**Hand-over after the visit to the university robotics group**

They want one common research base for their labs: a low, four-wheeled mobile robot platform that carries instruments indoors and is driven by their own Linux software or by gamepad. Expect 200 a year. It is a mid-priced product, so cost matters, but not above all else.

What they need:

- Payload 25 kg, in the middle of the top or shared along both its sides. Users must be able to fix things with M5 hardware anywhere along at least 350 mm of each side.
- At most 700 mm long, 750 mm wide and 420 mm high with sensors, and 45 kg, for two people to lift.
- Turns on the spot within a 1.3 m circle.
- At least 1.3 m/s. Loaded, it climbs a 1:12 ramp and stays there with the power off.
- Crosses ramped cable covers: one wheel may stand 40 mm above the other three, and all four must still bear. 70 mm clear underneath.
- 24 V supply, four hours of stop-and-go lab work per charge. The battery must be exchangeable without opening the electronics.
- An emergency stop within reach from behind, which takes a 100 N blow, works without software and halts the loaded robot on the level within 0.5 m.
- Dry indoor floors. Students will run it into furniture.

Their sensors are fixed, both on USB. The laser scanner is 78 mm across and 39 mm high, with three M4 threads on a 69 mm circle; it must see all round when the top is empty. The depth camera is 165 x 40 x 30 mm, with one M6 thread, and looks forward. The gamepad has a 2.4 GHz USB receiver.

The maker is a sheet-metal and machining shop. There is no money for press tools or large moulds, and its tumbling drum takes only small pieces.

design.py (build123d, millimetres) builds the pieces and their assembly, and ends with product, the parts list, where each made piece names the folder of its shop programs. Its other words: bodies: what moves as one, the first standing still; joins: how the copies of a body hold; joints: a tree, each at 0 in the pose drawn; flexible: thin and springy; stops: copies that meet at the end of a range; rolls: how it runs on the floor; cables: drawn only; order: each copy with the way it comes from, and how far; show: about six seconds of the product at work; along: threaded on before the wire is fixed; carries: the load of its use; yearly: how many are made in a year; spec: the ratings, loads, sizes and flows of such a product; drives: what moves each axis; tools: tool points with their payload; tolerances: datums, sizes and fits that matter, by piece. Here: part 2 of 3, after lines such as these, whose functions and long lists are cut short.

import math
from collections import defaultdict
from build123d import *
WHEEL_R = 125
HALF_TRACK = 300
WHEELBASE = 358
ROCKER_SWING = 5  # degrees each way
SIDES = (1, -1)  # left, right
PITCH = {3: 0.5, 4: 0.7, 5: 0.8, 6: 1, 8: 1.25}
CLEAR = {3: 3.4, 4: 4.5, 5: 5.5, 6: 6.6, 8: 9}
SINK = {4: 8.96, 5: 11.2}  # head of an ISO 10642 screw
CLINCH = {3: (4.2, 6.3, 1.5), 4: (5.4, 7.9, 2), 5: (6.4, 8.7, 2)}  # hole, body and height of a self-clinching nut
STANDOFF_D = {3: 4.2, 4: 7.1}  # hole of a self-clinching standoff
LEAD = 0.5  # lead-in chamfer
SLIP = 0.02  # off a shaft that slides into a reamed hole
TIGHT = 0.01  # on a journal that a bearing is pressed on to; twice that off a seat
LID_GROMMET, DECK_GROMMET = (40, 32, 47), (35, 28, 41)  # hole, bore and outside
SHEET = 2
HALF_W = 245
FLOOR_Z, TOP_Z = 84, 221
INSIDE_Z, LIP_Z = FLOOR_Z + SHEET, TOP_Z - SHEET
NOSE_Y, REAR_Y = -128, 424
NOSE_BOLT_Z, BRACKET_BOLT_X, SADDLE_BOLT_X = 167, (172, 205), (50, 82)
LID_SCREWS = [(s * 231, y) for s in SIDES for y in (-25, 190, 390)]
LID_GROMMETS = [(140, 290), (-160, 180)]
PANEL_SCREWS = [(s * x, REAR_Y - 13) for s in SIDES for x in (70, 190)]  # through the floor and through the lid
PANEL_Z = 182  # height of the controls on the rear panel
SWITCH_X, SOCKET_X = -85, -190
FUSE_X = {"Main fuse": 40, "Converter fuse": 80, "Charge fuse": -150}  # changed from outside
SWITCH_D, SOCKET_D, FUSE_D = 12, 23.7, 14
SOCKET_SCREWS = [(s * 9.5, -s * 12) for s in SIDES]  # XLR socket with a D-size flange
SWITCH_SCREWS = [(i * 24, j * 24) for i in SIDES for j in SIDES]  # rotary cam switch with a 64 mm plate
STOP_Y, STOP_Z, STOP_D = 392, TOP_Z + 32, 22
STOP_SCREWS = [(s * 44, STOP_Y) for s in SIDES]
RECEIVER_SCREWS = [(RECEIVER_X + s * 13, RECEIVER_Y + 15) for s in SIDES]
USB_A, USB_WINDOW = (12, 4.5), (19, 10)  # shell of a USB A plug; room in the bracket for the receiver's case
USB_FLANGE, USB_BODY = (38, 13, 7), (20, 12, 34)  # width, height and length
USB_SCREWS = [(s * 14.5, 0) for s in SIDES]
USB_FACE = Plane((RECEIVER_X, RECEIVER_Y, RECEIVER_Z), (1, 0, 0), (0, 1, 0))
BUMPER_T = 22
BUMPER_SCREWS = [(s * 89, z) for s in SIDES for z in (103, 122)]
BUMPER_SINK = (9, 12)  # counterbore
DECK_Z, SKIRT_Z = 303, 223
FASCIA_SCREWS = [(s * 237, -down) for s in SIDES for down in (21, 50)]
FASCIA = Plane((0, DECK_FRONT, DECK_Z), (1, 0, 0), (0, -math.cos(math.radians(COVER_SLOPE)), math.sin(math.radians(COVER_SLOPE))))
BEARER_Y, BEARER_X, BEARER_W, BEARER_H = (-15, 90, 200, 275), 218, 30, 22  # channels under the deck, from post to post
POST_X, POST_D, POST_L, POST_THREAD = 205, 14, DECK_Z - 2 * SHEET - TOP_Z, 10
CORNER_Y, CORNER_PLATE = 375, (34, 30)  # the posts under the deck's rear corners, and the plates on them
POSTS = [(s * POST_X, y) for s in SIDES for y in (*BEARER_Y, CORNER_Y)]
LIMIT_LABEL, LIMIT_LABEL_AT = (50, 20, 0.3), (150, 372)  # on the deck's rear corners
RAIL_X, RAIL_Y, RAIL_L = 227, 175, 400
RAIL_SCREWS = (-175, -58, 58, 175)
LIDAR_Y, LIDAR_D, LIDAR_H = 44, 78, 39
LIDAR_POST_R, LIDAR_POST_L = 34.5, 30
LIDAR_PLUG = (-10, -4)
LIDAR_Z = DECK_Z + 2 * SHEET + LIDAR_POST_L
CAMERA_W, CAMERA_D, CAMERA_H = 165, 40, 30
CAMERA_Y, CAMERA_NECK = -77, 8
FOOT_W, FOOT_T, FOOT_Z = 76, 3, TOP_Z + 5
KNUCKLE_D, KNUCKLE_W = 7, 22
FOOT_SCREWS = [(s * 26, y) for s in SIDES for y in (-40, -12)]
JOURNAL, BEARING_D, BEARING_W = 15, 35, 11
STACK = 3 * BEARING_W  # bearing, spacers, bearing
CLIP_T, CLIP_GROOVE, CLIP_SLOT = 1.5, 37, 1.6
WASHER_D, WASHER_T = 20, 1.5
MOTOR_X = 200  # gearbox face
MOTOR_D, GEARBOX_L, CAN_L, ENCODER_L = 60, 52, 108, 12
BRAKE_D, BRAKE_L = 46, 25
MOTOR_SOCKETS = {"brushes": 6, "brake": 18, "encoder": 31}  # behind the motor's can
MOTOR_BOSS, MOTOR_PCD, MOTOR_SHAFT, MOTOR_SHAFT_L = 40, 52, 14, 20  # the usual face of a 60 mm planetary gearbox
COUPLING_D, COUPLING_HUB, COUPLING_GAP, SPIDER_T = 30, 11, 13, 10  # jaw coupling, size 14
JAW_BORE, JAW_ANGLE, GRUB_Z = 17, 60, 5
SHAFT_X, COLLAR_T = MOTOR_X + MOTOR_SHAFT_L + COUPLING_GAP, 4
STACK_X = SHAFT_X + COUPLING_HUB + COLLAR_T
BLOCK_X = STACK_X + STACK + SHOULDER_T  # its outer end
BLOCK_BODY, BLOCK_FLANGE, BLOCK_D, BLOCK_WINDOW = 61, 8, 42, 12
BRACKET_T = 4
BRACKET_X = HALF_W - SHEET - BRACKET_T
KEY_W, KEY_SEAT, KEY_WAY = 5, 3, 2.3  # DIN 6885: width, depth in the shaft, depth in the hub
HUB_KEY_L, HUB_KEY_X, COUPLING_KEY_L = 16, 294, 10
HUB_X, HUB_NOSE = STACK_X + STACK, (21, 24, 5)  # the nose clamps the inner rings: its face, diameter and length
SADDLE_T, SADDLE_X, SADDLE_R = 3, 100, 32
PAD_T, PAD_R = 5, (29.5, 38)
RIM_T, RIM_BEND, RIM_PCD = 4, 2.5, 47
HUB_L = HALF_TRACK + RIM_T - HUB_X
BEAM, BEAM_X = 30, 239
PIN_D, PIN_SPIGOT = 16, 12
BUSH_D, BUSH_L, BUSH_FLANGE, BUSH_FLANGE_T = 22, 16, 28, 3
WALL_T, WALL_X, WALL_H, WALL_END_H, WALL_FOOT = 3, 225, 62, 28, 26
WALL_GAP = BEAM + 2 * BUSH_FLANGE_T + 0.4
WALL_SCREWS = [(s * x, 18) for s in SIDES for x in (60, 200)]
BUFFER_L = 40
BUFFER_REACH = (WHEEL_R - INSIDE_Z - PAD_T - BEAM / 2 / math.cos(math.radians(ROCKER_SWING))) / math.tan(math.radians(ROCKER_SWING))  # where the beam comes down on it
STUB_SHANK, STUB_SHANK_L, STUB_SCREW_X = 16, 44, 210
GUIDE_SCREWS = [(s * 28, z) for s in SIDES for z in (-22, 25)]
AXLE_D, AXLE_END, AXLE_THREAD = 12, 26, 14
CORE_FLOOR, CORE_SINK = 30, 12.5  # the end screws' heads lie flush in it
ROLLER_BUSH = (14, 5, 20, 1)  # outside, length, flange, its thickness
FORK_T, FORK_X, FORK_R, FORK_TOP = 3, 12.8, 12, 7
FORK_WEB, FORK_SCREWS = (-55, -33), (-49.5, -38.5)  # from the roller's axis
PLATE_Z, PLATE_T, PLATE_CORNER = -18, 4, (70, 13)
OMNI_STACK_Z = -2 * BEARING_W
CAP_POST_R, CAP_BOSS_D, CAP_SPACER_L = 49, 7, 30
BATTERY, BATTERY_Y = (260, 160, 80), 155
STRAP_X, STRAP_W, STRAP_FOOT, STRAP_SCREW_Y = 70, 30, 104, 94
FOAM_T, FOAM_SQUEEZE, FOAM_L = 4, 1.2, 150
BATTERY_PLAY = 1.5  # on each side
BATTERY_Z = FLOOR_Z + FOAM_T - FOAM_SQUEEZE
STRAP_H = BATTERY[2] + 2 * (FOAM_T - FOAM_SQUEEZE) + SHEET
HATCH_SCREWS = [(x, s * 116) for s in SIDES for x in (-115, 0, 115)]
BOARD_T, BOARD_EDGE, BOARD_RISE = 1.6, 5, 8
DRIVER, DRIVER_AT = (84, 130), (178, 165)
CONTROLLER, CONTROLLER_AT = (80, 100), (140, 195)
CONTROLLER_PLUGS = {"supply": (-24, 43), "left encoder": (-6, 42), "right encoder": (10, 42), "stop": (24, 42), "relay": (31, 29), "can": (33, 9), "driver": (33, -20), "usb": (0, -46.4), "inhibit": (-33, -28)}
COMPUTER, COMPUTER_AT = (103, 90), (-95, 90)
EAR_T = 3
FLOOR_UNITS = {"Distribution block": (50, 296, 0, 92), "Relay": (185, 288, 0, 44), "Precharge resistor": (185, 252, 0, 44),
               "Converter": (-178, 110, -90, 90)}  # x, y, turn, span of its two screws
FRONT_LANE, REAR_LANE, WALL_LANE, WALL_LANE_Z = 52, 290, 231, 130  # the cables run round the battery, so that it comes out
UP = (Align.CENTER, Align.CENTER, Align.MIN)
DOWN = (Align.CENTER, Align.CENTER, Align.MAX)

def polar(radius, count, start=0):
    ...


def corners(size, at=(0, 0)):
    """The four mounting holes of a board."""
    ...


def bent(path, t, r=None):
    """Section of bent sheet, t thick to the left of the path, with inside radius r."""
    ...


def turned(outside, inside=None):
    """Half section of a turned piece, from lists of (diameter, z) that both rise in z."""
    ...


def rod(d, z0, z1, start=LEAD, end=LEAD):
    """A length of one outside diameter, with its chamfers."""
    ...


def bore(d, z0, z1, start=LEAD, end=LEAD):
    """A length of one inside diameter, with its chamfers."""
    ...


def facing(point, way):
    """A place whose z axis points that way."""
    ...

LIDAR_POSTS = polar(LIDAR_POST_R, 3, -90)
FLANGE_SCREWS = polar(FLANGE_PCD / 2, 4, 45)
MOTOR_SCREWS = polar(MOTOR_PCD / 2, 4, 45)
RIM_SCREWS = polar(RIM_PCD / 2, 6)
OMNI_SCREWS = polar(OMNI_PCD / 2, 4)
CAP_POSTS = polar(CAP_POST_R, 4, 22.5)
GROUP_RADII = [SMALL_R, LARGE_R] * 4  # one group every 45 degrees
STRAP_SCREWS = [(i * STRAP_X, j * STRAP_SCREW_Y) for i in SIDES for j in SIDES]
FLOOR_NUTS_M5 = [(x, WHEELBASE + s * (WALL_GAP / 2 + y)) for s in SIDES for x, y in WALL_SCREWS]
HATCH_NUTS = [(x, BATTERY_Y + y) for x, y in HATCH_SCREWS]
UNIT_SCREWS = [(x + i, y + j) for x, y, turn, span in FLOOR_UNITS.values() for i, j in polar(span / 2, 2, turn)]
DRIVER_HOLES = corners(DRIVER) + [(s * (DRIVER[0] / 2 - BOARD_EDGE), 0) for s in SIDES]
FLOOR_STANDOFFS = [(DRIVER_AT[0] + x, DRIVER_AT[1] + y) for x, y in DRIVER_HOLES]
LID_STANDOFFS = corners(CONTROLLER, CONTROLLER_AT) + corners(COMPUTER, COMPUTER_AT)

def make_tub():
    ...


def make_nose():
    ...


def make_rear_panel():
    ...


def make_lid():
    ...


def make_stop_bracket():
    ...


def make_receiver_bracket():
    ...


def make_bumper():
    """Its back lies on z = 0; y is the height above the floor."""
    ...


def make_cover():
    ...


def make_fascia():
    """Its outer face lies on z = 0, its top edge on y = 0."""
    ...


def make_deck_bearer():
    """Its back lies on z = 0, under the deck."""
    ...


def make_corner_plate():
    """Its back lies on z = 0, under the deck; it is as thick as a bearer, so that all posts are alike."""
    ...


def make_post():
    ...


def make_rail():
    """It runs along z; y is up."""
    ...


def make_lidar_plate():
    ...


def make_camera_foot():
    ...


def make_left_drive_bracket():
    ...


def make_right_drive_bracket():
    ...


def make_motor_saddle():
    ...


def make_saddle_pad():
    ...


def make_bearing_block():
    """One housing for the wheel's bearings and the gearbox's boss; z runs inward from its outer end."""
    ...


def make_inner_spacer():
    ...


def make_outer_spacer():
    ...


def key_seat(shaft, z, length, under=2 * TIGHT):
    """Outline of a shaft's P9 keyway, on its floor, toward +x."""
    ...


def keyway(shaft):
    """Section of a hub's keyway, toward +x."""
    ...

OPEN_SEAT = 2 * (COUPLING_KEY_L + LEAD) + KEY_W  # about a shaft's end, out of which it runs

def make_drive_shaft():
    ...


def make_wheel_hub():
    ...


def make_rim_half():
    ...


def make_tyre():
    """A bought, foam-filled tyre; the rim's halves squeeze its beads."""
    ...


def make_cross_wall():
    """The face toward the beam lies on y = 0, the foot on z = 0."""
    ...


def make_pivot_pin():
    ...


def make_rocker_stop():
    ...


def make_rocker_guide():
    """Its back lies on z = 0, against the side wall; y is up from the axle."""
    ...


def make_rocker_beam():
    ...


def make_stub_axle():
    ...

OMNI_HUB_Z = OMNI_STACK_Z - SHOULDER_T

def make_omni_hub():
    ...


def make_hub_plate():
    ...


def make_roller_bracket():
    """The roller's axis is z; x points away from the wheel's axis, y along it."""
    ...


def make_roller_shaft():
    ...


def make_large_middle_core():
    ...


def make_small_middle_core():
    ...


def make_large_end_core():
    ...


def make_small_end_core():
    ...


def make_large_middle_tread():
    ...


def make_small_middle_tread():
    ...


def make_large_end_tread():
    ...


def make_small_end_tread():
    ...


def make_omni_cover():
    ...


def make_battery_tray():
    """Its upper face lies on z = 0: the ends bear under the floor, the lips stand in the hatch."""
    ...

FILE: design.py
def make_battery_strap():
    half, top = BATTERY[1] / 2 + BATTERY_PLAY, STRAP_H - SHEET
    with BuildPart() as strap:
        extrude(Plane.YZ * bent([(-STRAP_FOOT, 0), (-half, 0), (-half, top), (half, top), (half, 0), (STRAP_FOOT, 0)], SHEET), STRAP_W / 2, both=True)
        with Locations(*[(0, s * STRAP_SCREW_Y) for s in SIDES]):
            Hole(CLEAR[5] / 2)
    return strap.part


def make_battery_pad():
    with BuildPart() as pad:
        with BuildSketch():
            RectangleRounded(STRAP_W, FOAM_L, 3)
        extrude(amount=FOAM_T)
    return pad.part


def bare_board(size, holes):
    with BuildPart() as board:
        with BuildSketch():
            Rectangle(*size)
            with Locations(*holes):
                Circle(3.2 / 2, mode=Mode.SUBTRACT)
        extrude(amount=BOARD_T)
    return board.part


def make_driver_board():
    return bare_board(DRIVER, DRIVER_HOLES)


def make_controller_board():
    return bare_board(CONTROLLER, corners(CONTROLLER))


# ======== Bought parts

def screw(head, d, length, key):
    """A screw whose head, a list of (diameter, z), bears on z = 0, with a hexagon socket."""
    with BuildPart() as piece:
        revolve(turned(rod(d, -length, head[0][1], 0.12 * d, 0) + [p for p in head if p[0] != d]))
        with BuildSketch(Plane.XY.offset(head[-1][1])):
            RegularPolygon(key / 2, 6, major_radius=False)
        extrude(amount=-0.45 * d, mode=Mode.SUBTRACT)
    return piece.part


def make_cap_screw(d, length):
    head, key = {5: (8.5, 4), 6: (10, 5)}[d]
    return screw(rod(head, 0, d, 0, 0.1 * d), d, length, key)


def make_button_screw(d, length):
    head, key = {3: (5.7, 2), 4: (7.6, 2.5), 5: (9.5, 3), 6: (10.5, 4)}[d]
    return screw([(head, 0), (head, 0.08 * d), (0.9 * head, 0.22 * d), (0.7 * head, 0.42 * d), (1.2 * key, 0.55 * d)], d, length, key)


def make_sunk_screw(d, length):
    return screw([(d, (d - SINK[d]) / 2), (SINK[d], 0)], d, length, {4: 2.5, 5: 3}[d])


def make_set_screw():
    return screw([(4, -1), (3.6, 0)], 4, 6, 2)


def make_tapping_screw():
    with BuildPart() as piece:
        revolve(turned([(0.7, -45), (3.5, -42.2), (3.5, 0), (6.6, 0), (6.6, 1.7), (4.5, 2.9)]))
    return piece.part


def hexagon(across, z0, z1):
    with BuildPart() as piece:
        with BuildSketch(Plane.XY.offset(z0)):
            RegularPolygon(across / 2, 6, major_radius=False)
        extrude(amount=z1 - z0)
        revolve(turned(rod(1.2 * across, z0 - 1, z1, 0, 0.1 * across)), mode=Mode.INTERSECT)
    return piece.part


def make_end_bolt():
    with BuildPart() as bolt:
        add(hexagon(10, 0, 4))
        revolve(turned(rod(6, -16, 0, 0.6, 0)))
    return bolt.part


def make_nose_bolt():
    with BuildPart() as bolt:
        add(hexagon(13, 1, 8.1))
        revolve(turned(rod(8, -20, 0, 0.8, 0) + [(18, 0), (18, 1.2), (12, 2.6)]))
    return bolt.part


def make_lock_nut():
    with BuildPart() as nut:
        add(hexagon(13, 0, 6.8))
        revolve(turned([(12.2, 6.8), (10.4, 9.2)]))
        Hole(8 / 2)
    return nut.part


def ring(outside, inside):
    with BuildPart() as piece:
        revolve(turned(outside, bore(inside, outside[0][1], outside[-1][1], 0, 0)))
    return piece.part


def make_end_washer():
    return ring(rod(WASHER_D, 0, WASHER_T, 0, 0), 6.4)


def make_limit_label():
    with BuildPart() as label:
        Box(*LIMIT_LABEL, align=UP)
    return label.part


def make_cover_spacer():
    return ring(rod(8, 0, CAP_SPACER_L, 0, 0), 4.2)


def make_clinch_nut(d):
    hole, body, height = CLINCH[d]
    return ring([(hole, -0.9), (hole, 0), (body, 0), (body, height)], d)


def make_standoff(d, length):
    return ring(rod(STANDOFF_D[d], 0, length, 0, 0), d)


def make_lidar_post():
    with BuildPart() as post:
        add(hexagon(7, 0, LIDAR_POST_L))
        revolve(turned(rod(4, LIDAR_POST_L, LIDAR_POST_L + 8, 0, 0.4)))
        Cylinder(4 / 2, 10, align=UP, mode=Mode.SUBTRACT)
    return post.part


def make_bearing_inner_ring():
    return ring(rod(21.4, 0, BEARING_W, 0, 0), JOURNAL)


def make_bearing_outer_ring():
    with BuildPart() as piece:
        revolve(turned(rod(BEARING_D, 0, BEARING_W, 0, 0), [(29, 0), (29, 0.3), (21.6, 0.3), (21.6, BEARING_W - 0.3), (29, BEARING_W - 0.3), (29, BEARING_W)]))
    return piece.part


def make_roller_bush():
    d, length, flange, t = ROLLER_BUSH
    return ring(rod(d, t - length, 0, 0.3, 0) + [(flange, 0), (flange, t)], AXLE_D)


def make_circlip():
    with BuildPart() as clip:
        with BuildSketch():
            Circle(CLIP_GROOVE / 2)
            with Locations((0, -0.7)):
                Circle(CLIP_GROOVE / 2 - 2.7, mode=Mode.SUBTRACT)
            with Locations(*[(s * 5.7, -14.7) for s in SIDES]):
                Circle(2.6)  # lugs
                Circle(1.25, mode=Mode.SUBTRACT)
            Rectangle(6.8, CLIP_GROOVE, align=(Align.CENTER, Align.MAX), mode=Mode.SUBTRACT)
        extrude(amount=CLIP_T)
    return clip.part


def make_hub_key():
    with BuildPart() as key:
        extrude(key_seat(JOURNAL, 0, HUB_KEY_L, under=0), KEY_W)
    return key.part


def make_coupling_key():
    """It lies behind a shaft's end, which is on z = 0."""
    with BuildPart() as key:
        with Locations((MOTOR_SHAFT / 2 - KEY_SEAT, 0, -LEAD)):
            Box(KEY_W, KEY_W, COUPLING_KEY_L, align=(Align.MIN, Align.CENTER, Align.MAX))
    return key.part


def jaws(count):
    """Section of a coupling's jaws: two of one hub, or all four."""
    with BuildSketch() as section:
        with PolarLocations(0, count, 45):
            Polygon((0, 0), *polar(COUPLING_D, 1, -JAW_ANGLE / 2), *polar(COUPLING_D, 1, JAW_ANGLE / 2), align=None)
        Circle(COUPLING_D / 2, mode=Mode.INTERSECT)
        Circle(JAW_BORE / 2, mode=Mode.SUBTRACT)
    return section.sketch


def make_coupling_hub():
    """The shaft ends on z = 0, where the jaws begin."""
    with BuildPart() as hub:
        revolve(turned(rod(COUPLING_D, -COUPLING_HUB, 0, end=0), bore(MOTOR_SHAFT, -COUPLING_HUB, 0, end=0)))
        extrude(keyway(MOTOR_SHAFT), -COUPLING_HUB, mode=Mode.SUBTRACT)
        extrude(jaws(2), (COUPLING_GAP + SPIDER_T) / 2, dir=(0, 0, 1))
        with Locations(facing((0, 0, -GRUB_Z), (0, 1, 0))):
            Cylinder(4 / 2, COUPLING_D, align=UP, mode=Mode.SUBTRACT)
    return hub.part


def make_coupling_spider():
    with BuildPart() as spider:
        Cylinder(COUPLING_D / 2, SPIDER_T)
        with PolarLocations(COUPLING_D / 2 - 3, 4):
            Cylinder(1.5, COUPLING_GAP)  # pips, which keep the hubs apart
        extrude(jaws(4), COUPLING_GAP, both=True, mode=Mode.SUBTRACT)
        Hole(10 / 2)
    return spider.part


def make_pivot_bush():
    return ring(rod(BUSH_D, BUSH_FLANGE_T - BUSH_L, 0, 0.4, 0) + [(BUSH_FLANGE, 0), (BUSH_FLANGE, BUSH_FLANGE_T)], PIN_D)


def make_grommet(hole, inside, d):
    return ring([(d, -2 * SHEET), (d, -SHEET), (hole, -SHEET), (hole, 0), (d, 0), (d, SHEET)], inside)


def make_gearbox():
    with BuildPart() as box:
        revolve(turned(rod(MOTOR_D, -GEARBOX_L, 0) + rod(MOTOR_BOSS - 2 * SLIP, 0, 3, start=0)))
        with Locations(*MOTOR_SCREWS):
            Cylinder(5 / 2, 10, align=DOWN, mode=Mode.SUBTRACT)
        Cylinder(MOTOR_SHAFT / 2 + 0.05, 20, mode=Mode.SUBTRACT)
    return box.part


def make_motor():
    with BuildPart() as motor:
        revolve(turned(rod(MOTOR_D, -GEARBOX_L - CAN_L, -GEARBOX_L, 1.5)))
    return motor.part


def make_motor_brake():
    """The brake on the motor's tail, the encoder's cap behind it, and the sockets of all three."""
    tail = -GEARBOX_L - CAN_L
    with BuildPart() as brake:
        revolve(turned(rod(40, tail - BRAKE_L - ENCODER_L, tail - BRAKE_L, 2, 0) + rod(BRAKE_D, tail - BRAKE_L, tail, end=0)))
        with Locations(*[(MOTOR_D / 2 - 0.5, 0, tail - z) for z in MOTOR_SOCKETS.values()]):
            Box(11, 9, 9, align=(Align.MAX, Align.CENTER, Align.CENTER))
            Box(8, 6.5, 6.5, mode=Mode.SUBTRACT)
    return brake.part


def make_motor_shaft():
    with BuildPart() as shaft:
        revolve(turned(rod(MOTOR_SHAFT - SLIP, -10, MOTOR_SHAFT_L, start=0)))
        extrude(key_seat(MOTOR_SHAFT, MOTOR_SHAFT_L, OPEN_SEAT), KEY_SEAT, mode=Mode.SUBTRACT)
    return shaft.part


def make_lidar():
    with BuildPart() as lidar:
        Cone(LIDAR_D / 2, LIDAR_D / 2 - 1, LIDAR_H, align=UP)
        fillet(lidar.edges().group_by(Axis.Z)[-1], 2.5)
        with Locations((0, 0, LIDAR_H)):
            Cylinder(LIDAR_D / 2 - 6, 0.4, align=DOWN, mode=Mode.SUBTRACT)
        with Locations(*LIDAR_POSTS):
            Cylinder(4 / 2, 8, align=UP, mode=Mode.SUBTRACT)
        with Locations(LIDAR_PLUG):
            Box(10, 6, 4, align=UP, mode=Mode.SUBTRACT)
    return lidar.part


def make_camera():
    """It stands on z = 0 and looks toward -y."""
    middle = CAMERA_NECK + CAMERA_H / 2
    with BuildPart() as camera:
        for y, less in ((-CAMERA_D / 2, 0), (CAMERA_D / 2, 4)):
            with BuildSketch(Plane.XZ.offset(-y)):
                with Locations((0, middle)):
                    RectangleRounded(CAMERA_W - less, CAMERA_H - less / 2, 11)
        loft()
        chamfer(camera.faces().sort_by(Axis.Y)[0].edges(), 1.5)
        fillet(camera.faces().sort_by(Axis.Y)[-1].edges(), 5)
        with BuildSketch():
            RectangleRounded(50, CAMERA_D - 6, 4)
        extrude(amount=CAMERA_NECK + 2)
        with Locations(facing((0, 3 - CAMERA_D / 2, -1), (1, 0, 0))):
            Cylinder(KNUCKLE_D / 2, KNUCKLE_W)
        with BuildSketch(Plane.XZ.offset(CAMERA_D / 2)):  # projector, colour camera, infrared camera and proximity sensor
            with Locations((-33, middle), (16, middle), (41, middle)):
                RectangleRounded(12, 14, 4.5)
            with Locations((-21, middle + 5)):
                Circle(1.3)
        extrude(amount=-1.2, mode=Mode.SUBTRACT)
        with BuildSketch(Plane.XY.offset(middle - 2)):  # seam between the shells
            Polygon((CAMERA_W / 2 - 0.8, 4 - CAMERA_D / 2), (CAMERA_W / 2 + 1, 4 - CAMERA_D / 2), (CAMERA_W / 2, CAMERA_D / 2), (CAMERA_W / 2 - 2.6, CAMERA_D / 2), align=None)
            mirror(about=Plane.YZ)
        extrude(amount=0.6, mode=Mode.SUBTRACT)
        Cylinder(6 / 2, 9, align=UP, mode=Mode.SUBTRACT)
    return camera.part


def make_computer():
    width, depth = COMPUTER
    with BuildPart() as computer:
        add(bare_board(COMPUTER, corners(COMPUTER)))
        with Locations((0, 10, BOARD_T)):
            Box(70, 48, 36, align=UP)  # module, heat sink and fan
        with Locations((0, 10, BOARD_T + 36)):
            with GridLocations(5, 0, 13, 1):
                Box(2.5, 48, 12, align=DOWN, mode=Mode.SUBTRACT)
        with Locations((0, 9 - depth / 2, BOARD_T)):
            Box(width - 26, 18, 16, align=UP)  # row of sockets
        with Locations(*[(x, -depth / 2, BOARD_T + 8) for x in USB_PORTS]):
            Box(USB_A[0], 20, USB_A[1], mode=Mode.SUBTRACT)
        with Locations((-30, depth / 2 - 5, BOARD_T)):
            Box(9, 10, 11, align=UP)  # supply jack
    return computer.part


def make_receiver():
    """Its plug points to -z."""
    with BuildPart() as receiver:
        Box(17, 8, 38, align=UP)
        fillet(receiver.edges().filter_by(Axis.Z), 2)
        Box(*USB_A, 10, align=DOWN)
    return receiver.part


def make_usb_socket():
    """The moulded end of an extension lead; its face lies on z = 0, and the lead leaves toward -z."""
    with BuildPart() as socket:
        for width, height, length in (USB_FLANGE, USB_BODY):
            with BuildSketch():
                RectangleRounded(width, height, 3)
            extrude(amount=-length)
        Box(USB_A[0], USB_A[1] - 2 * TIGHT, 10, align=DOWN, mode=Mode.SUBTRACT)  # USB A, gripping by its springs
        with Locations(*USB_SCREWS):
            Cylinder(3 / 2, USB_FLANGE[2], align=DOWN, mode=Mode.SUBTRACT)
    return socket.part


def make_battery():
    with BuildPart() as battery:
        Box(*BATTERY, align=UP)
        fillet(battery.edges(), 4)
        with Locations(*[(x, BATTERY[1] / 2, BATTERY_PLUG_Z) for x in BATTERY_PLUGS]):
            Box(16, 16, 8.5)  # XT60 outlet and charging inlet
    return battery.part


def floor_unit(name, size, terminals):
    """A case with two ears for M4 screws, and terminal posts on top."""
    span = FLOOR_UNITS[name][3]
    with BuildPart() as unit:
        Box(*size, align=UP)
        fillet(unit.edges().filter_by(Axis.Z), 2)
        with BuildSketch():
            SlotCenterToCenter(span, 12)
            with GridLocations(span, 0, 2, 1):
                Circle(CLEAR[4] / 2, mode=Mode.SUBTRACT)
        extrude(amount=EAR_T)
        with Locations(*[(x, y, size[2]) for x, y in terminals]):
            Cylinder(3, POST_H, align=UP)
    return unit.part


USB_PORTS = (-27, -9, 9, 27)
BATTERY_PLUGS, BATTERY_PLUG_Z, POST_H = (-20, -110), 62, 5
UNIT_CASES = {"Converter": ((74, 74, 32), [(x, 28) for x in (-24, -8, 8, 24)]),
              "Relay": ((30, 30, 32), [(-8, 8), (8, 8), (-8, -8), (8, -8)]),
              "Precharge resistor": ((30, 16, 15), [(-8, 0), (8, 0)]),
              "Distribution block": ((78, 32, 16), [(x, y) for y in (8, -8) for x in (-26, 0, 26)])}


def panel_nut(d, across, height):
    with BuildPart() as nut:
        add(hexagon(across, 0, height))
        Hole(d / 2)
    return nut.part


def make_stop_body():
    with BuildPart() as body:
        revolve(turned([(STOP_D, -13), (STOP_D, 0)] + rod(29.5, 0, 11, 0, 1)))
        with Locations((0, 0, 11)):
            Cylinder(9.15, 12, mode=Mode.SUBTRACT)
    return body.part


def make_stop_head():
    with BuildPart() as head:
        with Locations((0, 0, 20)):
            Cylinder(20, 19, align=UP)
        fillet(head.edges().group_by(Axis.Z)[-1], 9.5)
        revolve(turned(rod(18, 10, 20, 0, 0)))
    return head.part


def make_stop_contacts():
    with BuildPart() as contacts:
        with Locations((0, 0, -13)):
            Box(29.5, 29.5, 6, align=DOWN)
            with GridLocations(10, 0, 2, 1):
                with Locations((0, 0, -6)):
                    Box(9.7, 38, 28, align=DOWN)
    return contacts.part


SWITCH_ON = 60  # degrees from off
SWITCH_TERMINAL = (27.5, 14.5, -30.4)


def make_switch_plate():
    with BuildPart() as plate:
        with BuildSketch():
            RectangleRounded(64, 64, 3)
        extrude(amount=6)
        with Locations((0, 0, 6)):
            CounterBoreHole(5, 19.5, 1.5)
            with Locations(*SWITCH_SCREWS):
                CounterBoreHole(2.1, 4.1, 2.5)
            with PolarLocations(21.8, 2, 90, -SWITCH_ON, endpoint=True):
                Box(3, 1, 0.8, mode=Mode.SUBTRACT)  # marks for off and on
    return plate.part


def make_switch_knob():
    with BuildPart() as knob:
        revolve(turned(rod(7.8, -8, 4.7, 0, 0) + rod(38, 4.7, 9.3, 0, 0)))
        with BuildSketch(Plane.XY.offset(9)):
            SlotOverall(44, 10, 90)
        extrude(amount=23, taper=3)
    return knob.part


def make_switch_body():
    x, y, z = SWITCH_TERMINAL
    with BuildPart() as body:
        with BuildSketch(Plane.XY.offset(-SHEET)):
            RectangleRounded(58, 58, 4)
        extrude(amount=-49.6)
        with Locations(*[(i * (x + 1), j * y, z - stage) for i in SIDES for j in SIDES for stage in (0, 12.8)]):
            Box(2, 11.6, 10.2, mode=Mode.SUBTRACT)  # terminals
        with Locations((0, 0, -SHEET)):
            Cylinder(4, 6.5, align=DOWN, mode=Mode.SUBTRACT)
            with Locations(*SWITCH_SCREWS):
                Cylinder(4 / 2, 12, align=DOWN, mode=Mode.SUBTRACT)
    return body.part


def make_wire_saddle():
    """It sticks on z = 0; the cables pass along x."""
    with BuildPart() as saddle:
        Box(20, 20, 2, align=UP)
        with BuildSketch(Plane.YZ):
            with Locations((0, 24)):
                RectangleRounded(18, 48, 4)
                RectangleRounded(14, 44, 2, mode=Mode.SUBTRACT)
        extrude(amount=2.5, both=True)
    return saddle.part


SOCKET_L, SOCKET_PINS = 26, {"plus": (4, 0), "minus": (-4, 0), "inhibit": (0, -4)}
FUSE_L, FUSE_TAB = 44, 4


def make_charge_socket():
    """Its flange lies behind the panel, on z = 0. The contacts are sleeves, sunk in the insert; the latch at +y keys the plug."""
    with BuildPart() as socket:
        revolve(turned(rod(21, 4 - SOCKET_L, -3, 2, 0) + rod(SOCKET_D, -3, 3, start=0)))
        with BuildSketch():
            RectangleRounded(26, 31, 3.5)
            with Locations(*SOCKET_SCREWS):
                Circle(3 / 2, mode=Mode.SUBTRACT)
        extrude(amount=-3)
        with BuildSketch(Plane.XY.offset(3)):
            Circle(19.2 / 2)
            Circle(15.8 / 2, mode=Mode.SUBTRACT)
            with Locations((0, 8)):
                Rectangle(3, 3)
            with Locations(*SOCKET_PINS.values()):
                Circle(2.5 / 2)
        extrude(amount=-14, mode=Mode.SUBTRACT)
        with Locations((0, 10.5, 2)):
            Box(6, 1, 8, align=UP)  # release tab
        with Locations(*[(x, y, -SOCKET_L) for x, y in SOCKET_PINS.values()]):
            Cylinder(1.5, 4, align=UP)  # solder cups
    return socket.part


def make_fuse_holder():
    """Its collar lies on the panel, on z = 0; the cap turns out with the fuse."""
    with BuildPart() as holder:
        revolve(turned(rod(12, 6 - FUSE_L, -12, 1, 0) + rod(FUSE_D, -12, 0, end=0) + rod(18, 0, 3, 0, 0) + rod(15, 3, 14, 0, 1)))
        with Locations(*[(s * FUSE_TAB, 0, -FUSE_L) for s in SIDES]):
            Box(0.8, 4.8, 6, align=UP)
    return holder.part


# ======== Places, bodies and the order of assembly

PLACES, BODIES, JOINS, JOINTS = defaultdict(list), defaultdict(list, frame=[]), [], []
ABOVE, BELOW, AHEAD, BEHIND = (0, 0, 1), (0, 0, -1), (0, -1, 0), (0, 1, 0)
FLIP = Rot(180, 0, 0)


def copy(piece, place=Location(), body="frame"):
    """Places the next copy of a piece, and gives its name."""
    PLACES[piece].append(place)
    name = f"{piece}-{len(PLACES[piece])}"
    BODIES[body].append(name)
    return name


def along(place, sign=1):
    return [round(sign * v, 6) for v in Plane(place).z_dir]


def put(names, way=None, travel=60):
    names = [names] if isinstance(names, str) else names
    return {"put": names, "from": way, "travel": travel} if way else {"put": names}


def drive_in(piece, places, travel=25, body="frame", into=None):
    """Steps for fasteners, each along its own axis; they are pressed into the copy 'into'."""
    ways = defaultdict(list)
    for place in places:
        ways[tuple(along(place))].append(name := copy(piece, place, body))
        if into:
            JOINS.append([name, into, "press"])
    return [put(names, way, travel) for way, names in ways.items()]


def group(name, steps, way, travel):
    return [{"group": name, "steps": steps}, put("@" + name, way, travel)]


def on(place, spots, z):
    return [place * Pos(x, y, z) for x, y in spots]


def hinge(name, on_body, body, place, **more):
    JOINTS.append({"name": name, "type": "hinge", "on": on_body, "moves": body, "at": [round(v, 4) for v in place.position], "axis": along(place), **more})


def axle(side, y=0):
    """Frame of an axle: z runs outward from the robot's middle, x to the rear."""
    return Plane((0, y, WHEEL_R), (0, 1, 0), (side, 0, 0)).location


def pressed(name, into):
    JOINS.append([name, into, "press"])
    return name


def glued(name, to):
    JOINS.append([name, to, "glue"])
    return name


def wire_saddles(sheet, spots, way=ABOVE, cables=(1, 0, 0)):
    names = [glued(copy("Wire saddle", Plane(spot, cables, way).location), sheet) for spot in spots]
    return put(names, way, 150) if way == ABOVE else {"put": names, "path": [[30 * v for v in way], [0, 0, 150]]}


def bearing_stack(housing, start, outer_body, inner_body):
    """Steps that fill a wheel bearing housing from its mouth, and each bearing's outer and inner ring."""
    way, steps, rings = along(start), [], []
    for z in (0, 2 * BEARING_W):
        rings.append([copy(f"Wheel bearing {ring} ring", start * Pos(0, 0, z), body) for ring, body in (("outer", outer_body), ("inner", inner_body))])
        steps.append(put(rings[-1], way, 45))
        if not z:
            steps += [put(copy(piece, start * Pos(0, 0, BEARING_W), body), way, 35) for piece, body in (("Outer spacer", outer_body), ("Inner spacer", inner_body))]
    clip = copy("Circlip", start * Pos(0, 0, STACK), outer_body)
    JOINS.append([clip, housing, "snap"])
    return steps + [put(clip, way, 12)], rings

def end_bolt(place, body):
    """Steps for the washer and bolt in a shaft's end."""
    return drive_in("End washer", [place], 15, body) + drive_in("End bolt, thread lock", [place * Pos(0, 0, WASHER_T)], 22, body)


def fit_box():
    tub, nose, behind_nose = copy("Tub"), copy("Nose"), NOSE_Y + SHEET
    JOINS.append([nose, tub, "weld"])  # MIG seams inside, along the floor and up both sides
    steps = [put(tub), put(nose, AHEAD, 100)]
    for piece, spots in (("Clinch nut M5", FLOOR_NUTS_M5), ("Clinch nut M4", UNIT_SCREWS)):
        steps += drive_in(piece, [facing((x, y, FLOOR_Z), BELOW) for x, y in spots], 10, into=tub)
    steps += drive_in("Clinch nut M5", on(Location(), HATCH_NUTS, INSIDE_Z), 10, into=tub)
    steps += drive_in("Clinch nut M5", [facing((x, behind_nose, z), BEHIND) for x, z in BUMPER_SCREWS], 10, into=nose)
    steps += drive_in("Clinch nut M4", [facing((x, y, LIP_Z - SHEET), BELOW) for x, y in LID_SCREWS], 10, into=tub)
    steps.append(put([pressed(copy("Board standoff", Pos(x, y, FLOOR_Z)), tub) for x, y in FLOOR_STANDOFFS], BELOW, 15))
    for piece, side in (("Left drive bracket", 1), ("Right drive bracket", -1)):
        bracket = copy(piece)
        nuts = drive_in("Clinch nut M5", [place * FLIP for place in on(axle(side), FLANGE_SCREWS, BRACKET_X)], 10, into=bracket)
        steps += [{"group": piece, "steps": [put(bracket), *nuts]}, {"put": ["@" + piece], "path": [[-side * 30, 0, 0], [0, 130, 0], [0, 0, 160]]}]
    saddle = copy("Motor saddle")
    pads = [glued(copy("Saddle pad", axle(1) * Pos(0, 0, s * (SADDLE_X - SADDLE_T - PAD_T / 2))), saddle) for s in SIDES]
    steps += [{"group": "saddle", "steps": [put(saddle), put(pads, ABOVE, 70)]}, {"put": ["@saddle"], "path": [[0, 130, 0], [0, 0, 160]]}]
    bolts = [(s * x, t) for s in SIDES for row, t in ((BRACKET_BOLT_X, BRACKET_T), (SADDLE_BOLT_X, SADDLE_T)) for x in row]
    steps += drive_in("Nose bolt", [facing((x, NOSE_Y, NOSE_BOLT_Z), AHEAD) for x, _ in bolts], 30)
    steps += drive_in("Nose nut", [facing((x, behind_nose + t, NOSE_BOLT_Z), BEHIND) for x, t in bolts], 22)
    face = Plane.XZ.offset(-NOSE_Y).location
    steps.append(put(copy("Bumper", face), AHEAD, 40))
    return steps + drive_in("Cap screw M5x16, thread lock", on(face, BUMPER_SCREWS, BUMPER_T - BUMPER_SINK[1]), 35)


def fit_drive(side, name):
    """Block, shaft, coupling and gearmotor are joined on the bench; the unit goes in, and comes out, through the side wall."""
    at, body, out, inward = lambda x: axle(side) * Pos(0, 0, x), name + " wheel", (side, 0, 0), (-side, 0, 0)
    hinge(name + " drive", "frame", body, axle(1) * Pos(0, 0, side * HALF_TRACK))

    def coupling_half(end):
        grub = end * facing((0, (MOTOR_SHAFT - SLIP) / 2 + 6, -GRUB_Z), (0, 1, 0))
        return [put(copy("Coupling key", end, body), BEHIND, 15), put(copy("Coupling hub", end, body), along(end), 20), *drive_in("Set screw", [grub], 15, body)]

    block = copy("Bearing block", at(BLOCK_X) * FLIP)
    stack, rings = bearing_stack(block, at(STACK_X + STACK) * FLIP, "frame", body)
    shaft, rotor = copy("Drive shaft", at(SHAFT_X), body), copy("Gearmotor shaft", at(MOTOR_X), body)
    JOINS.extend([ring, shaft, "press"] for _, ring in rings)
    motor = [put([*(copy(piece, at(MOTOR_X)) for piece in ("Gearbox", "Gearmotor", "Motor brake")), rotor]), *coupling_half(at(MOTOR_X + MOTOR_SHAFT_L)),
             put(copy("Coupling spider", at(SHAFT_X - COUPLING_GAP / 2), body), out, 20)]
    unit = [put(block), *stack, *group(name + " shaft", [put(shaft), *coupling_half(at(SHAFT_X) * FLIP)], inward, 110), *group(name + " motor", motor, inward, 40),
            *drive_in("Cap screw M5x60, thread lock", on(at(HALF_W), MOTOR_SCREWS, BLOCK_FLANGE), 70)]
    steps = group(name + " drive", unit, out, 250) + drive_in("Cap screw M5x16, thread lock", on(at(HALF_W), FLANGE_SCREWS, BLOCK_FLANGE), 60)
    steps += [put(pressed(copy("Hub key", at(HUB_KEY_X), body), shaft), BEHIND, 15), put(copy("Wheel hub", at(HUB_X), body), out, 30), *end_bolt(at(HUB_X + HUB_L), body)]
    middle = at(HALF_TRACK)
    tyre, inner, outer = copy("Tyre", middle, body), copy("Rim half", middle * FLIP, body), copy("Rim half", middle, body)
    JOINS.extend([tyre, half, "clamp"] for half in (inner, outer))  # the rim's screws draw its halves on to the beads
    steps += group(body, [put(tyre), put(inner, inward, 50), put(outer, out, 50)], out, 70)
    return steps + drive_in("Countersunk screw M5x16, thread lock", on(middle, RIM_SCREWS, RIM_T), 55, body)


def fit_rocker():
    pivot = Plane((0, WHEELBASE, WHEEL_R), (1, 0, 0), BEHIND).location
    hinge("rocker", "frame", "rocker", pivot, range=[-ROCKER_SWING, ROCKER_SWING], holds_by="load")  # it swings freely and the ground under both wheels sets it
    steps = [put([glued(copy("Rocker stop", Pos(s * (BUFFER_REACH - BUFFER_L / 2), WHEELBASE, INSIDE_Z)), "Tub-1") for s in SIDES], ABOVE, 150)]
    beam, ends = copy("Rocker beam", Pos(0, WHEELBASE, WHEEL_R), "rocker"), [pivot, pivot * FLIP]
    unit = [put(beam), *drive_in("Pivot bush", [end * Pos(0, 0, BEAM / 2) for end in ends], 20, "rocker", beam), put(copy("Pivot pin", pivot), BEHIND, 50)]
    walls = [Pos(0, WHEELBASE, INSIDE_Z) * Rot(0, 0, turn) * Pos(0, WALL_GAP / 2, 0) for turn in (0, 180)]
    for wall, end in zip(walls, ends):
        unit += [put(copy("Cross wall", wall), along(end), 20), *end_bolt(end * Pos(0, 0, WALL_GAP / 2 + WALL_T), "frame")]
    steps += [{"group": "rocker", "steps": unit}, {"put": ["@rocker"], "path": [[0, 0, 20], [0, 130, 0]]}]
    steps += drive_in("Button screw M5x8, thread lock", [place for wall in walls for place in on(wall, WALL_SCREWS, WALL_T)], 20)
    for side in SIDES:
        face = Plane((side * (HALF_W - SHEET), WHEELBASE, WHEEL_R), (0, -side, 0), (-side, 0, 0)).location
        steps.append({"put": [copy("Rocker guide", face)], "path": [[0, 0, 38], [-side * 26, 0, 0], [0, 0, 110]]})
        steps += drive_in("Button screw M6x16, nylon patch", [place * FLIP for place in on(face, GUIDE_SCREWS, -SHEET)], 20)
    return steps


def fit_rear_panel():
    panel, at = copy("Rear panel"), lambda x, out=0: Plane((x, REAR_Y + out, PANEL_Z), (-1, 0, 0), BEHIND).location
    nuts = [facing((x, y, z), way) for z, way in ((INSIDE_Z + SHEET, ABOVE), (LIP_Z - SHEET, BELOW)) for x, y in PANEL_SCREWS]
    unit, switch = [put(panel), *drive_in("Clinch nut M4", nuts, 10, into=panel)], at(SWITCH_X)
    hinge("main switch", "frame", "main switch", switch * FLIP, range=[-SWITCH_ON, 0])
    unit += [put(copy("Main switch body", switch), AHEAD, 25), put(copy("Main switch plate", switch), BEHIND, 10), *drive_in("Button screw M4x12, nylon patch", on(switch, SWITCH_SCREWS, 3.5), 20),
             put(copy("Main switch knob", switch * Rot(0, 0, -SWITCH_ON), "main switch"), BEHIND, 20),
             put(copy("Charge socket", at(SOCKET_X, -SHEET)), AHEAD, 20), *drive_in("Button screw M3x6, thread lock", on(at(SOCKET_X), SOCKET_SCREWS, 0), 15),
             put([copy(piece, at(x)) for piece, x in FUSE_X.items()], BEHIND, 50), *drive_in("Fuse holder nut", [at(x, -SHEET) * FLIP for x in FUSE_X.values()], 45)]
    return group("rear panel", unit, BEHIND, 60) + drive_in("Button screw M4x8, thread lock", [facing((x, y, FLOOR_Z), BELOW) for x, y in PANEL_SCREWS], 15)


def fit_battery():
    bay = Pos(0, BATTERY_Y, FLOOR_Z)
    tray = copy("Battery tray", bay)
    unit = [put(tray), *drive_in("Clinch nut M5", [place * FLIP for place in on(bay, STRAP_SCREWS, -SHEET)], 10, into=tray)]
    unit += [put([glued(copy("Battery pad", bay * Pos(s * STRAP_X, 0)), tray) for s in SIDES], ABOVE, 30), put(copy("Battery", Pos(0, BATTERY_Y, BATTERY_Z)), ABOVE, 30)]
    for side in SIDES:
        strap, pad = copy("Battery strap", bay * Pos(side * STRAP_X, 0)), copy("Battery pad", bay * Pos(side * STRAP_X, 0, STRAP_H - SHEET - FOAM_T))
        unit += group(f"strap {side}", [put(strap), put(glued(pad, strap), BELOW, 100)], ABOVE, 100)
    unit += drive_in("Button screw M5x8, thread lock", on(bay, STRAP_SCREWS, SHEET), 20)
    return group("battery", unit, BELOW, 100) + drive_in("Button screw M5x8, thread lock", [place * FLIP for place in on(bay, HATCH_SCREWS, -SHEET)], 15)


def fit_power():
    steps = [put([copy(piece, Pos(x, y, INSIDE_Z) * Rot(0, 0, turn)) for piece, (x, y, turn, _) in FLOOR_UNITS.items()], ABOVE, 150)]
    steps += drive_in("Button screw M4x8, thread lock", on(Location(), UNIT_SCREWS, INSIDE_Z + EAR_T), 150)
    steps += [wire_saddles("Tub-1", [(150, FRONT_LANE, INSIDE_Z), (-55, REAR_LANE, INSIDE_Z), (-145, REAR_LANE, INSIDE_Z)]),
              wire_saddles("Tub-1", [(HALF_W - SHEET, y, WALL_LANE_Z) for y in (85, 235)], (-1, 0, 0), BEHIND)]
    board = Pos(*DRIVER_AT, FLOOR_Z + BOARD_RISE)
    return steps + [put(copy("Driver board", board), ABOVE, 150), *drive_in("Button screw M3x6, thread lock", on(board, DRIVER_HOLES, BOARD_T), 150)]


def fit_roller_group(wheel, on_body, k):
    """Steps for one bracket with its shaft and three rollers."""
    radius, size = GROUP_RADII[k], "Large" if k % 2 else "Small"
    place, body = wheel * Rot(0, 0, 45 * k) * Pos(radius, 0, 0) * Rot(90, 0, 0), f"{on_body} roller {k + 1}"
    outward, ends = along(place * Rot(0, 90, 0)), [place, place * FLIP]
    hinge(body, on_body, body, place)

    def roller(kind, at, way):
        metal, rubber = (copy(f"{size} {kind} {part}", at, body) for part in ("core", "tread"))
        JOINS.append([rubber, metal, "overmould"])
        return group(rubber + " on its core", [put(metal), put(rubber, along(at), 40)], way, 50)

    bracket = copy("Roller bracket", place, on_body)
    steps = [put(bracket), *drive_in("Roller bush", [end * Pos(0, 0, FORK_X) for end in ends], 10, on_body, bracket)]
    steps += [*roller("middle", place, outward), put(copy("Roller shaft", place, body), along(place), 50)] + [step for end in ends for step in roller("end", end, along(end))]
    steps += drive_in("Countersunk screw M5x16, thread lock", [end * Pos(0, 0, CORE_FLOOR) for end in ends], 32, body)
    screws = [place * facing((x, PLATE_Z + FORK_T, 0), (0, 1, 0)) for x in FORK_SCREWS]
    return group(body, steps, outward if size == "Small" else along(wheel), 80) + drive_in("Bracket screw, thread lock", screws, 40, on_body)


def fit_omni(side, name):
    body, out, wheel = name + " omni", (side, 0, 0), axle(side, WHEELBASE) * Pos(0, 0, HALF_TRACK)
    hinge(body, "rocker", body, axle(1, WHEELBASE) * Pos(0, 0, side * HALF_TRACK))
    hub, back = copy("Omni hub", wheel * Pos(0, 0, OMNI_HUB_Z), body), wheel * Pos(0, 0, PLATE_Z - PLATE_T)
    stack, rings = bearing_stack(hub, wheel * Pos(0, 0, OMNI_STACK_Z), body, "rocker")
    steps = [put(hub), *stack, put(copy("Hub plate", back, body), (-side, 0, 0), 15), *drive_in("Cap screw M5x12, thread lock", [place * FLIP for place in on(back, OMNI_SCREWS, 0)], 20, body)]
    for k in (1, 3, 5, 7, 0, 2, 4, 6):  # the small groups slide in between the large ones
        steps += fit_roller_group(wheel, body, k)
    stub = copy("Stub axle", axle(side, WHEELBASE) * Pos(0, 0, BEAM_X - STUB_SHANK_L), "rocker")
    JOINS.extend([ring, hub, "press"] for ring, _ in rings)
    steps += [put(stub, (-side, 0, 0), 50), *end_bolt(wheel * Pos(0, 0, OMNI_STACK_Z + STACK), "rocker")]
    steps += [*drive_in("Omni cover spacer", on(back, CAP_POSTS, PLATE_T), 60, body), put(copy("Omni cover", wheel, body), out, 60)]
    steps += drive_in("Omni cover screw", [place * FLIP for place in on(back, CAP_POSTS, 0)], 55, body)
    return group(body, steps, out, 80) + drive_in("Cap screw M6x20, thread lock", [Pos(side * STUB_SCREW_X, WHEELBASE, WHEEL_R + BEAM / 2)], 30, "rocker")


def grommets(piece, spots, z, sheet):
    names = [copy(piece, Pos(x, y, z)) for x, y in spots]
    JOINS.extend([name, sheet, "snap"] for name in names)
    return put(names, ABOVE, 15)


def fit_stop_button():
    top = Pos(0, STOP_Y, STOP_Z) * Rot(0, 0, 90)
    JOINTS.append({"name": "stop button", "type": "slide", "on": "frame", "moves": "stop button", "at": [0, STOP_Y, STOP_Z + 39], "axis": BELOW, "range": [0, 5]})
    unit = [put(copy("Stop bracket")), put([copy("Stop button body", top), copy("Stop button head", top, "stop button")], ABOVE, 25),
            *drive_in("Stop button nut", [top * Pos(0, 0, -SHEET) * FLIP], 20), put(copy("Stop button contacts", top), BELOW, 20)]
    return group("stop button", unit, ABOVE, 30) + drive_in("Button screw M4x8, thread lock", on(Location(), STOP_SCREWS, TOP_Z + SHEET), 15)


def fit_receiver():
    face = USB_FACE.location
    bracket, socket = copy("Receiver bracket"), copy("USB socket", face)
    unit = [put(bracket), put(socket, AHEAD, 15), *drive_in("Button screw M3x8, nylon patch", on(face, USB_SCREWS, SHEET), 15)]
    steps = group("receiver bracket", unit, ABOVE, 30) + drive_in("Button screw M4x8, thread lock", on(Location(), RECEIVER_SCREWS, TOP_Z + SHEET), 15)
    return steps + [put(pressed(copy("Gamepad receiver", face), socket), BEHIND, 20)]  # the socket's springs hold it


def fit_lid():
    lid, under = copy("Lid"), Pos(0, 0, LIP_Z)
    standoffs = [copy(piece, place) for piece, spots in (("Board standoff", LID_STANDOFFS), ("Camera standoff", FOOT_SCREWS)) for place in on(under, spots, 0)]
    unit = [put(lid), put([pressed(name, lid) for name in standoffs], BELOW, 15), grommets("Lid grommet", LID_GROMMETS, TOP_Z, lid), *drive_in("Post", on(under, POSTS, SHEET), 20)]
    unit += drive_in("Button screw M4x10, thread lock", [place * FLIP for place in on(under, POSTS, 0)], 15)
    unit += drive_in("Clinch nut M4", [place * FLIP for place in on(under, STOP_SCREWS + RECEIVER_SCREWS, 0)], 10, into=lid) + fit_stop_button()
    steps = group("lid", unit, ABOVE, 40) + drive_in("Button screw M4x8, thread lock", on(under, LID_SCREWS + PANEL_SCREWS, SHEET), 15)
    steps += [wire_saddles(lid, [(0, SUPPLY_LANE, TOP_Z), (100, USB_LANE, TOP_Z)]), wire_saddles(lid, [(RECEIVER_LANE, 190, TOP_Z)], cables=BEHIND), *fit_receiver()]
    for piece, size, spot in (("Controller board", CONTROLLER, CONTROLLER_AT), ("Computer", COMPUTER, COMPUTER_AT)):
        board = under * Pos(*spot, BOARD_RISE)
        steps += [put(copy(piece, board), ABOVE, 90), *drive_in("Button screw M3x6, thread lock", on(board, corners(size), BOARD_T), 15)]
    foot, camera = Pos(0, 0, FOOT_Z), Pos(0, CAMERA_Y, FOOT_Z)
    unit = [put(copy("Camera foot", foot)), put(copy("Depth camera", camera * Pos(0, 0, FOOT_T)), ABOVE, 20), *drive_in("Button screw M6x10, nylon patch", [camera * FLIP], 15)]
    return steps + group("camera", unit, ABOVE, 90) + drive_in("Button screw M4x8, thread lock", on(foot, FOOT_SCREWS, FOOT_T), 15)


def fit_cover():
    cover, under = copy("Cover"), Pos(0, 0, DECK_Z - SHEET)
    rails = [Pos(s * RAIL_X, RAIL_Y, DECK_Z) * Rot(90, 0, 0) for s in SIDES]
    unit = [put(cover), *drive_in("Clinch nut M3", [place * FLIP for place in on(FASCIA.location, FASCIA_SCREWS, -2 * SHEET)], 10, into=cover)]
    unit.append(put([glued(copy("Deck bearer", under * Pos(0, y)), cover) for y in BEARER_Y], BELOW, 90))  # structural acrylic over the whole back
    unit.append(put([glued(copy("Corner plate", under * Pos(s * POST_X, CORNER_Y)), cover) for s in SIDES], BELOW, 90))
    unit.append(put([glued(copy("Limit label", Pos(s * LIMIT_LABEL_AT[0], LIMIT_LABEL_AT[1], DECK_Z)), cover) for s in SIDES], ABOVE, 20))
    unit += [grommets("Deck grommet", [(0, LIDAR_Y)], DECK_Z, cover), put([copy("Rail", rail) for rail in rails], ABOVE, 20)]
    unit += drive_in("Button screw M3x6, thread lock", [under * Pos(s * RAIL_X, RAIL_Y + y) * FLIP for s in SIDES for y in RAIL_SCREWS], 15)
    mast = lambda z: Pos(0, LIDAR_Y, z)
    lidar = [put(copy("Lidar", mast(LIDAR_Z))), put(copy("Lidar plate", mast(LIDAR_Z - SHEET)), BELOW, 15), put([copy("Lidar post", place) for place in on(mast(DECK_Z), LIDAR_POSTS, SHEET)], BELOW, 15)]
    unit += [put(copy("Lidar plate", mast(DECK_Z)), ABOVE, 15), *group("lidar", lidar, ABOVE, 20), *drive_in("Button screw M4x10, thread lock", [place * FLIP for place in on(mast(DECK_Z), LIDAR_POSTS, -SHEET)], 15)]
    unit += [put(copy("Fascia", FASCIA.location), along(FASCIA.location), 20), *drive_in("Button screw M3x6, thread lock", on(FASCIA.location, FASCIA_SCREWS, 0), 15)]
    return group("cover", unit, ABOVE, 100) + drive_in("Button screw M4x10, thread lock", on(under, POSTS, SHEET), 15)


USB_X, USB_Y, USB_Z = [COMPUTER_AT[0] + x for x in USB_PORTS], COMPUTER_AT[1] - COMPUTER[1] / 2, LIP_Z + BOARD_RISE + BOARD_T + 8
USB_LANE, SUPPLY_LANE, RECEIVER_LANE = USB_Y - 50, CONTROLLER_AT[1] + CONTROLLER_PLUGS["supply"][1], -25
ORDER = [*fit_box(), *fit_drive(1, "left"), *fit_drive(-1, "right"), *fit_rocker(), *fit_rear_panel(), *fit_power(), *fit_omni(1, "left"), *fit_omni(-1, "right"), *fit_lid(), *fit_cover(), *fit_battery()]


def copies(piece, shape):
    return [place * shape for place in PLACES[piece]]


if __name__ == "__main__":
    assembly = Compound(children=[
        *copies("Tub", make_tub()),  # Tub
        *copies("Nose", make_nose()),  # Nose
        *copies("Rear panel", make_rear_panel()),  # Rear panel
        *copies("Lid", make_lid()),  # Lid
        *copies("Bumper", make_bumper()),  # Bumper
        *copies("Cover", make_cover()),  # Cover
        *copies("Fascia", make_fascia()),  # Fascia
        *copies("Deck bearer", make_deck_bearer()),  # Deck bearer
        *copies("Corner plate", make_corner_plate()),  # Corner plate
        *copies("Post", make_post()),  # Post
        *copies("Stop bracket", make_stop_bracket()),  # Stop bracket
        *copies("Receiver bracket", make_receiver_bracket()),  # Receiver bracket
        *copies("Rail", make_rail()),  # Rail
        *copies("Lidar plate", make_lidar_plate()),  # Lidar plate
        *copies("Camera foot", make_camera_foot()),  # Camera foot
        *copies("Left drive bracket", make_left_drive_bracket()),  # Left drive bracket
        *copies("Right drive bracket", make_right_drive_bracket()),  # Right drive bracket
        *copies("Motor saddle", make_motor_saddle()),  # Motor saddle
        *copies("Saddle pad", make_saddle_pad()),  # Saddle pad
        *copies("Bearing block", make_bearing_block()),  # Bearing block
        *copies("Inner spacer", make_inner_spacer()),  # Inner spacer
        *copies("Outer spacer", make_outer_spacer()),  # Outer spacer
        *copies("Drive shaft", make_drive_shaft()),  # Drive shaft
        *copies("Wheel hub", make_wheel_hub()),  # Wheel hub
        *copies("Rim half", make_rim_half()),  # Rim half
        *copies("Tyre", make_tyre()),  # Tyre
        *copies("Cross wall", make_cross_wall()),  # Cross wall
        *copies("Rocker stop", make_rocker_stop()),  # Rocker stop
        *copies("Rocker guide", make_rocker_guide()),  # Rocker guide
        *copies("Pivot pin", make_pivot_pin()),  # Pivot pin
        *copies("Rocker beam", make_rocker_beam()),  # Rocker beam
        *copies("Stub axle", make_stub_axle()),  # Stub axle
        *copies("Omni hub", make_omni_hub()),  # Omni hub
        *copies("Hub plate", make_hub_plate()),  # Hub plate
        *copies("Roller bracket", make_roller_bracket()),  # Roller bracket
        *copies("Roller shaft", make_roller_shaft()),  # Roller shaft
        *copies("Large middle core", make_large_middle_core()),  # Large middle core
        *copies("Large end core", make_large_end_core()),  # Large end core
        *copies("Small middle core", make_small_middle_core()),  # Small middle core
        *copies("Small end core", make_small_end_core()),  # Small end core
        *copies("Large middle tread", make_large_middle_tread()),  # Large middle tread
        *copies("Large end tread", make_large_end_tread()),  # Large end tread
        *copies("Small middle tread", make_small_middle_tread()),  # Small middle tread
        *copies("Small end tread", make_small_end_tread()),  # Small end tread
        *copies("Omni cover", make_omni_cover()),  # Omni cover
        *copies("Battery tray", make_battery_tray()),  # Battery tray
        *copies("Battery strap", make_battery_strap()),  # Battery strap
        *copies("Battery pad", make_battery_pad()),  # Battery pad
        *copies("Driver board", make_driver_board()),  # Driver board
        *copies("Controller board", make_controller_board()),  # Controller board
        *copies("Cap screw M5x12, thread lock", make_cap_screw(5, 12)),  # Cap screw M5x12, thread lock
        *copies("Cap screw M5x16, thread lock", make_cap_screw(5, 16)),  # Cap screw M5x16, thread lock
        *copies("Cap screw M5x60, thread lock", make_cap_screw(5, 60)),  # Cap screw M5x60, thread lock
        *copies("Cap screw M6x20, thread lock", make_cap_screw(6, 20)),  # Cap screw M6x20, thread lock
        *copies("Button screw M3x6, thread lock", make_button_screw(3, 6)),  # Button screw M3x6, thread lock
        *copies("Button screw M4x8, thread lock", make_button_screw(4, 8)),  # Button screw M4x8, thread lock
        *copies("Button screw M4x10, thread lock", make_button_screw(4, 10)),  # Button screw M4x10, thread lock
        *copies("Button screw M5x8, thread lock", make_button_screw(5, 8)),  # Button screw M5x8, thread lock
        *copies("Button screw M3x8, nylon patch", make_button_screw(3, 8)),  # Button screw M3x8, nylon patch
        *copies("Button screw M4x12, nylon patch", make_button_screw(4, 12)),  # Button screw M4x12, nylon patch
        *copies("Button screw M6x10, nylon patch", make_button_screw(6, 10)),  # Button screw M6x10, nylon patch
        *copies("Button screw M6x16, nylon patch", make_button_screw(6, 16)),  # Button screw M6x16, nylon patch
        *copies("Countersunk screw M5x16, thread lock", make_sunk_screw(5, 16)),  # Countersunk screw M5x16, thread lock
        *copies("Bracket screw, thread lock", make_sunk_screw(4, 8)),  # Bracket screw, thread lock
        *copies("End bolt, thread lock", make_end_bolt()),  # End bolt, thread lock
        *copies("Set screw", make_set_screw()),  # Set screw
        *copies("Omni cover screw", make_tapping_screw()),  # Omni cover screw
        *copies("Nose nut", make_lock_nut()),  # Nose nut
        *copies("Clinch nut M3", make_clinch_nut(3)),  # Clinch nut M3
        *copies("Clinch nut M4", make_clinch_nut(4)),  # Clinch nut M4
        *copies("Clinch nut M5", make_clinch_nut(5)),  # Clinch nut M5
        *copies("Board standoff", make_standoff(3, BOARD_RISE)),  # Board standoff
        *copies("Camera standoff", make_standoff(4, FOOT_Z - LIP_Z)),  # Camera standoff
        *copies("Wheel bearing inner ring", make_bearing_inner_ring()),  # Wheel bearing inner ring
        *copies("Wheel bearing outer ring", make_bearing_outer_ring()),  # Wheel bearing outer ring
        *copies("Nose bolt", make_nose_bolt()),  # Nose bolt
        *copies("Omni cover spacer", make_cover_spacer()),  # Omni cover spacer
        *copies("End washer", make_end_washer()),  # End washer
        *copies("Limit label", make_limit_label()),  # Limit label
        *copies("Roller bush", make_roller_bush()),  # Roller bush
        *copies("Circlip", make_circlip()),  # Circlip
        *copies("Coupling hub", make_coupling_hub()),  # Coupling hub
        *copies("Coupling spider", make_coupling_spider()),  # Coupling spider
        *copies("Coupling key", make_coupling_key()),  # Coupling key
        *copies("Hub key", make_hub_key()),  # Hub key
        *copies("Pivot bush", make_pivot_bush()),  # Pivot bush
        *copies("Wire saddle", make_wire_saddle()),  # Wire saddle
        *copies("Lid grommet", make_grommet(*LID_GROMMET)),  # Lid grommet
        *copies("Deck grommet", make_grommet(*DECK_GROMMET)),  # Deck grommet
        *copies("Lidar post", make_lidar_post()),  # Lidar post
        *copies("Gearbox", make_gearbox()),  # Gearbox
        *copies("Gearmotor", make_motor()),  # Gearmotor
        *copies("Motor brake", make_motor_brake()),  # Motor brake
        *copies("Gearmotor shaft", make_motor_shaft()),  # Gearmotor shaft
        *copies("Battery", make_battery()),  # Battery
        *copies("Converter", floor_unit("Converter", *UNIT_CASES["Converter"])),  # Converter
        *copies("Relay", floor_unit("Relay", *UNIT_CASES["Relay"])),  # Relay
        *copies("Precharge resistor", floor_unit("Precharge resistor", *UNIT_CASES["Precharge resistor"])),  # Precharge resistor
        *copies("Distribution block", floor_unit("Distribution block", *UNIT_CASES["Distribution block"])),  # Distribution block
        *copies("Stop button body", make_stop_body()),  # Stop button body
        *copies("Stop button head", make_stop_head()),  # Stop button head
        *copies("Stop button nut", panel_nut(STOP_D, 27, 6)),  # Stop button nut
        *copies("Stop button contacts", make_stop_contacts()),  # Stop button contacts
        *copies("Main switch body", make_switch_body()),  # Main switch body
        *copies("Main switch plate", make_switch_plate()),  # Main switch plate
        *copies("Main switch knob", make_switch_knob()),  # Main switch knob
        *copies("Charge socket", make_charge_socket()),  # Charge socket
        *copies("Main fuse", make_fuse_holder()),  # Main fuse
        *copies("Converter fuse", make_fuse_holder()),  # Converter fuse
        *copies("Charge fuse", make_fuse_holder()),  # Charge fuse
        *copies("Fuse holder nut", panel_nut(FUSE_D, 17, 2.5)),  # Fuse holder nut
        *copies("Computer", make_computer()),  # Computer
        *copies("USB socket", make_usb_socket()),  # USB socket
        *copies("Gamepad receiver", make_receiver()),  # Gamepad receiver
        *copies("Lidar", make_lidar()),  # Lidar
        *copies("Depth camera", make_camera()),  # Depth camera
    ])


# ======== Product

STEEL, C45, FREE_STEEL, ACETAL = "mild steel S235", "steel C45", "free-cutting steel 11SMnPb30", "acetal (POM)"
AL_SHEET, AL_SPUN, AL_BAR = "aluminium 5052-H32", "aluminium 3003-H14", "aluminium 6061-T6"
POWDER, DARK, GREY_RUBBER = "#333335 paint", "#38383a paint", "#666668 rubber"
K6, G6, N7 = [-0.009, 0.002], [-0.007, 0.004], [-0.013, 0.012]  # ISO 286 bands of the bearing fits, about the sizes as drawn
GEARMOTOR = "planetary gear motor 60 mm, 24 V, 100 W, 27:1, 111 rpm, 7 N m, brushes with suppression chokes and capacitors, encoder, spring-applied brake 0.4 N m"
JAW_COUPLING = "jaw coupling size 14, 30 x 35, steel hubs bored 14 H7 with keyways, spider 98 Shore A, 12.5 N m rated, 25 peak"
STOP_BUTTON = "latching mushroom emergency stop switch for a 22 mm hole, 2 NC, 10 A"
MAIN_SWITCH = "rotary cam switch 32 A, 2 positions 0-1, 3-pole, plate 64 x 64"
CHARGE_SOCKET = "XLR panel socket, D size, 3 female contacts, 16 A, flange tapped M3"


def made(folder, material, finish):
    return {"folder": folder, "material": material, "finish": finish}


def unit(name, material, finish, grams, *threads):
    return {"bought": name, "material": material, "finish": finish, "grams": grams, **({"threads": threads} if threads else {})}


def female(d, z0, z1, at=(0, 0), pitch=None):
    return {"male": False, "d": d, "pitch": pitch or PITCH[d], "from": [*at, z0], "to": [*at, z1]}


def male(d, z0, z1, pitch=None):
    return {**female(d, z0, z1, pitch=pitch), "male": True}


def fuse(amps):
    return unit(f"panel fuse holder 30 A, 32 V, with a {amps} A fuse 6.3 x 32", "bakelite", "black plastic", 16, male(FUSE_D, 0, -12, pitch=1))


def spacer(d):
    return {"general": "ISO 2768-mK", "datums": [[d / 2 - 1, 0, 0]], "features": [{"at": [d / 2 - 1, 0, BEARING_W], "place": 0.02}]}


def fit(shoulder, d, size):
    return {"general": "ISO 2768-mK", "features": [{"at": [0, 0, shoulder + STACK / 2], "d": d, "size": size, "ra": 0.8}]}


def treads(name):
    return [c for body, members in BODIES.items() if body.startswith(name + " roller") for c in members if "tread" in c]
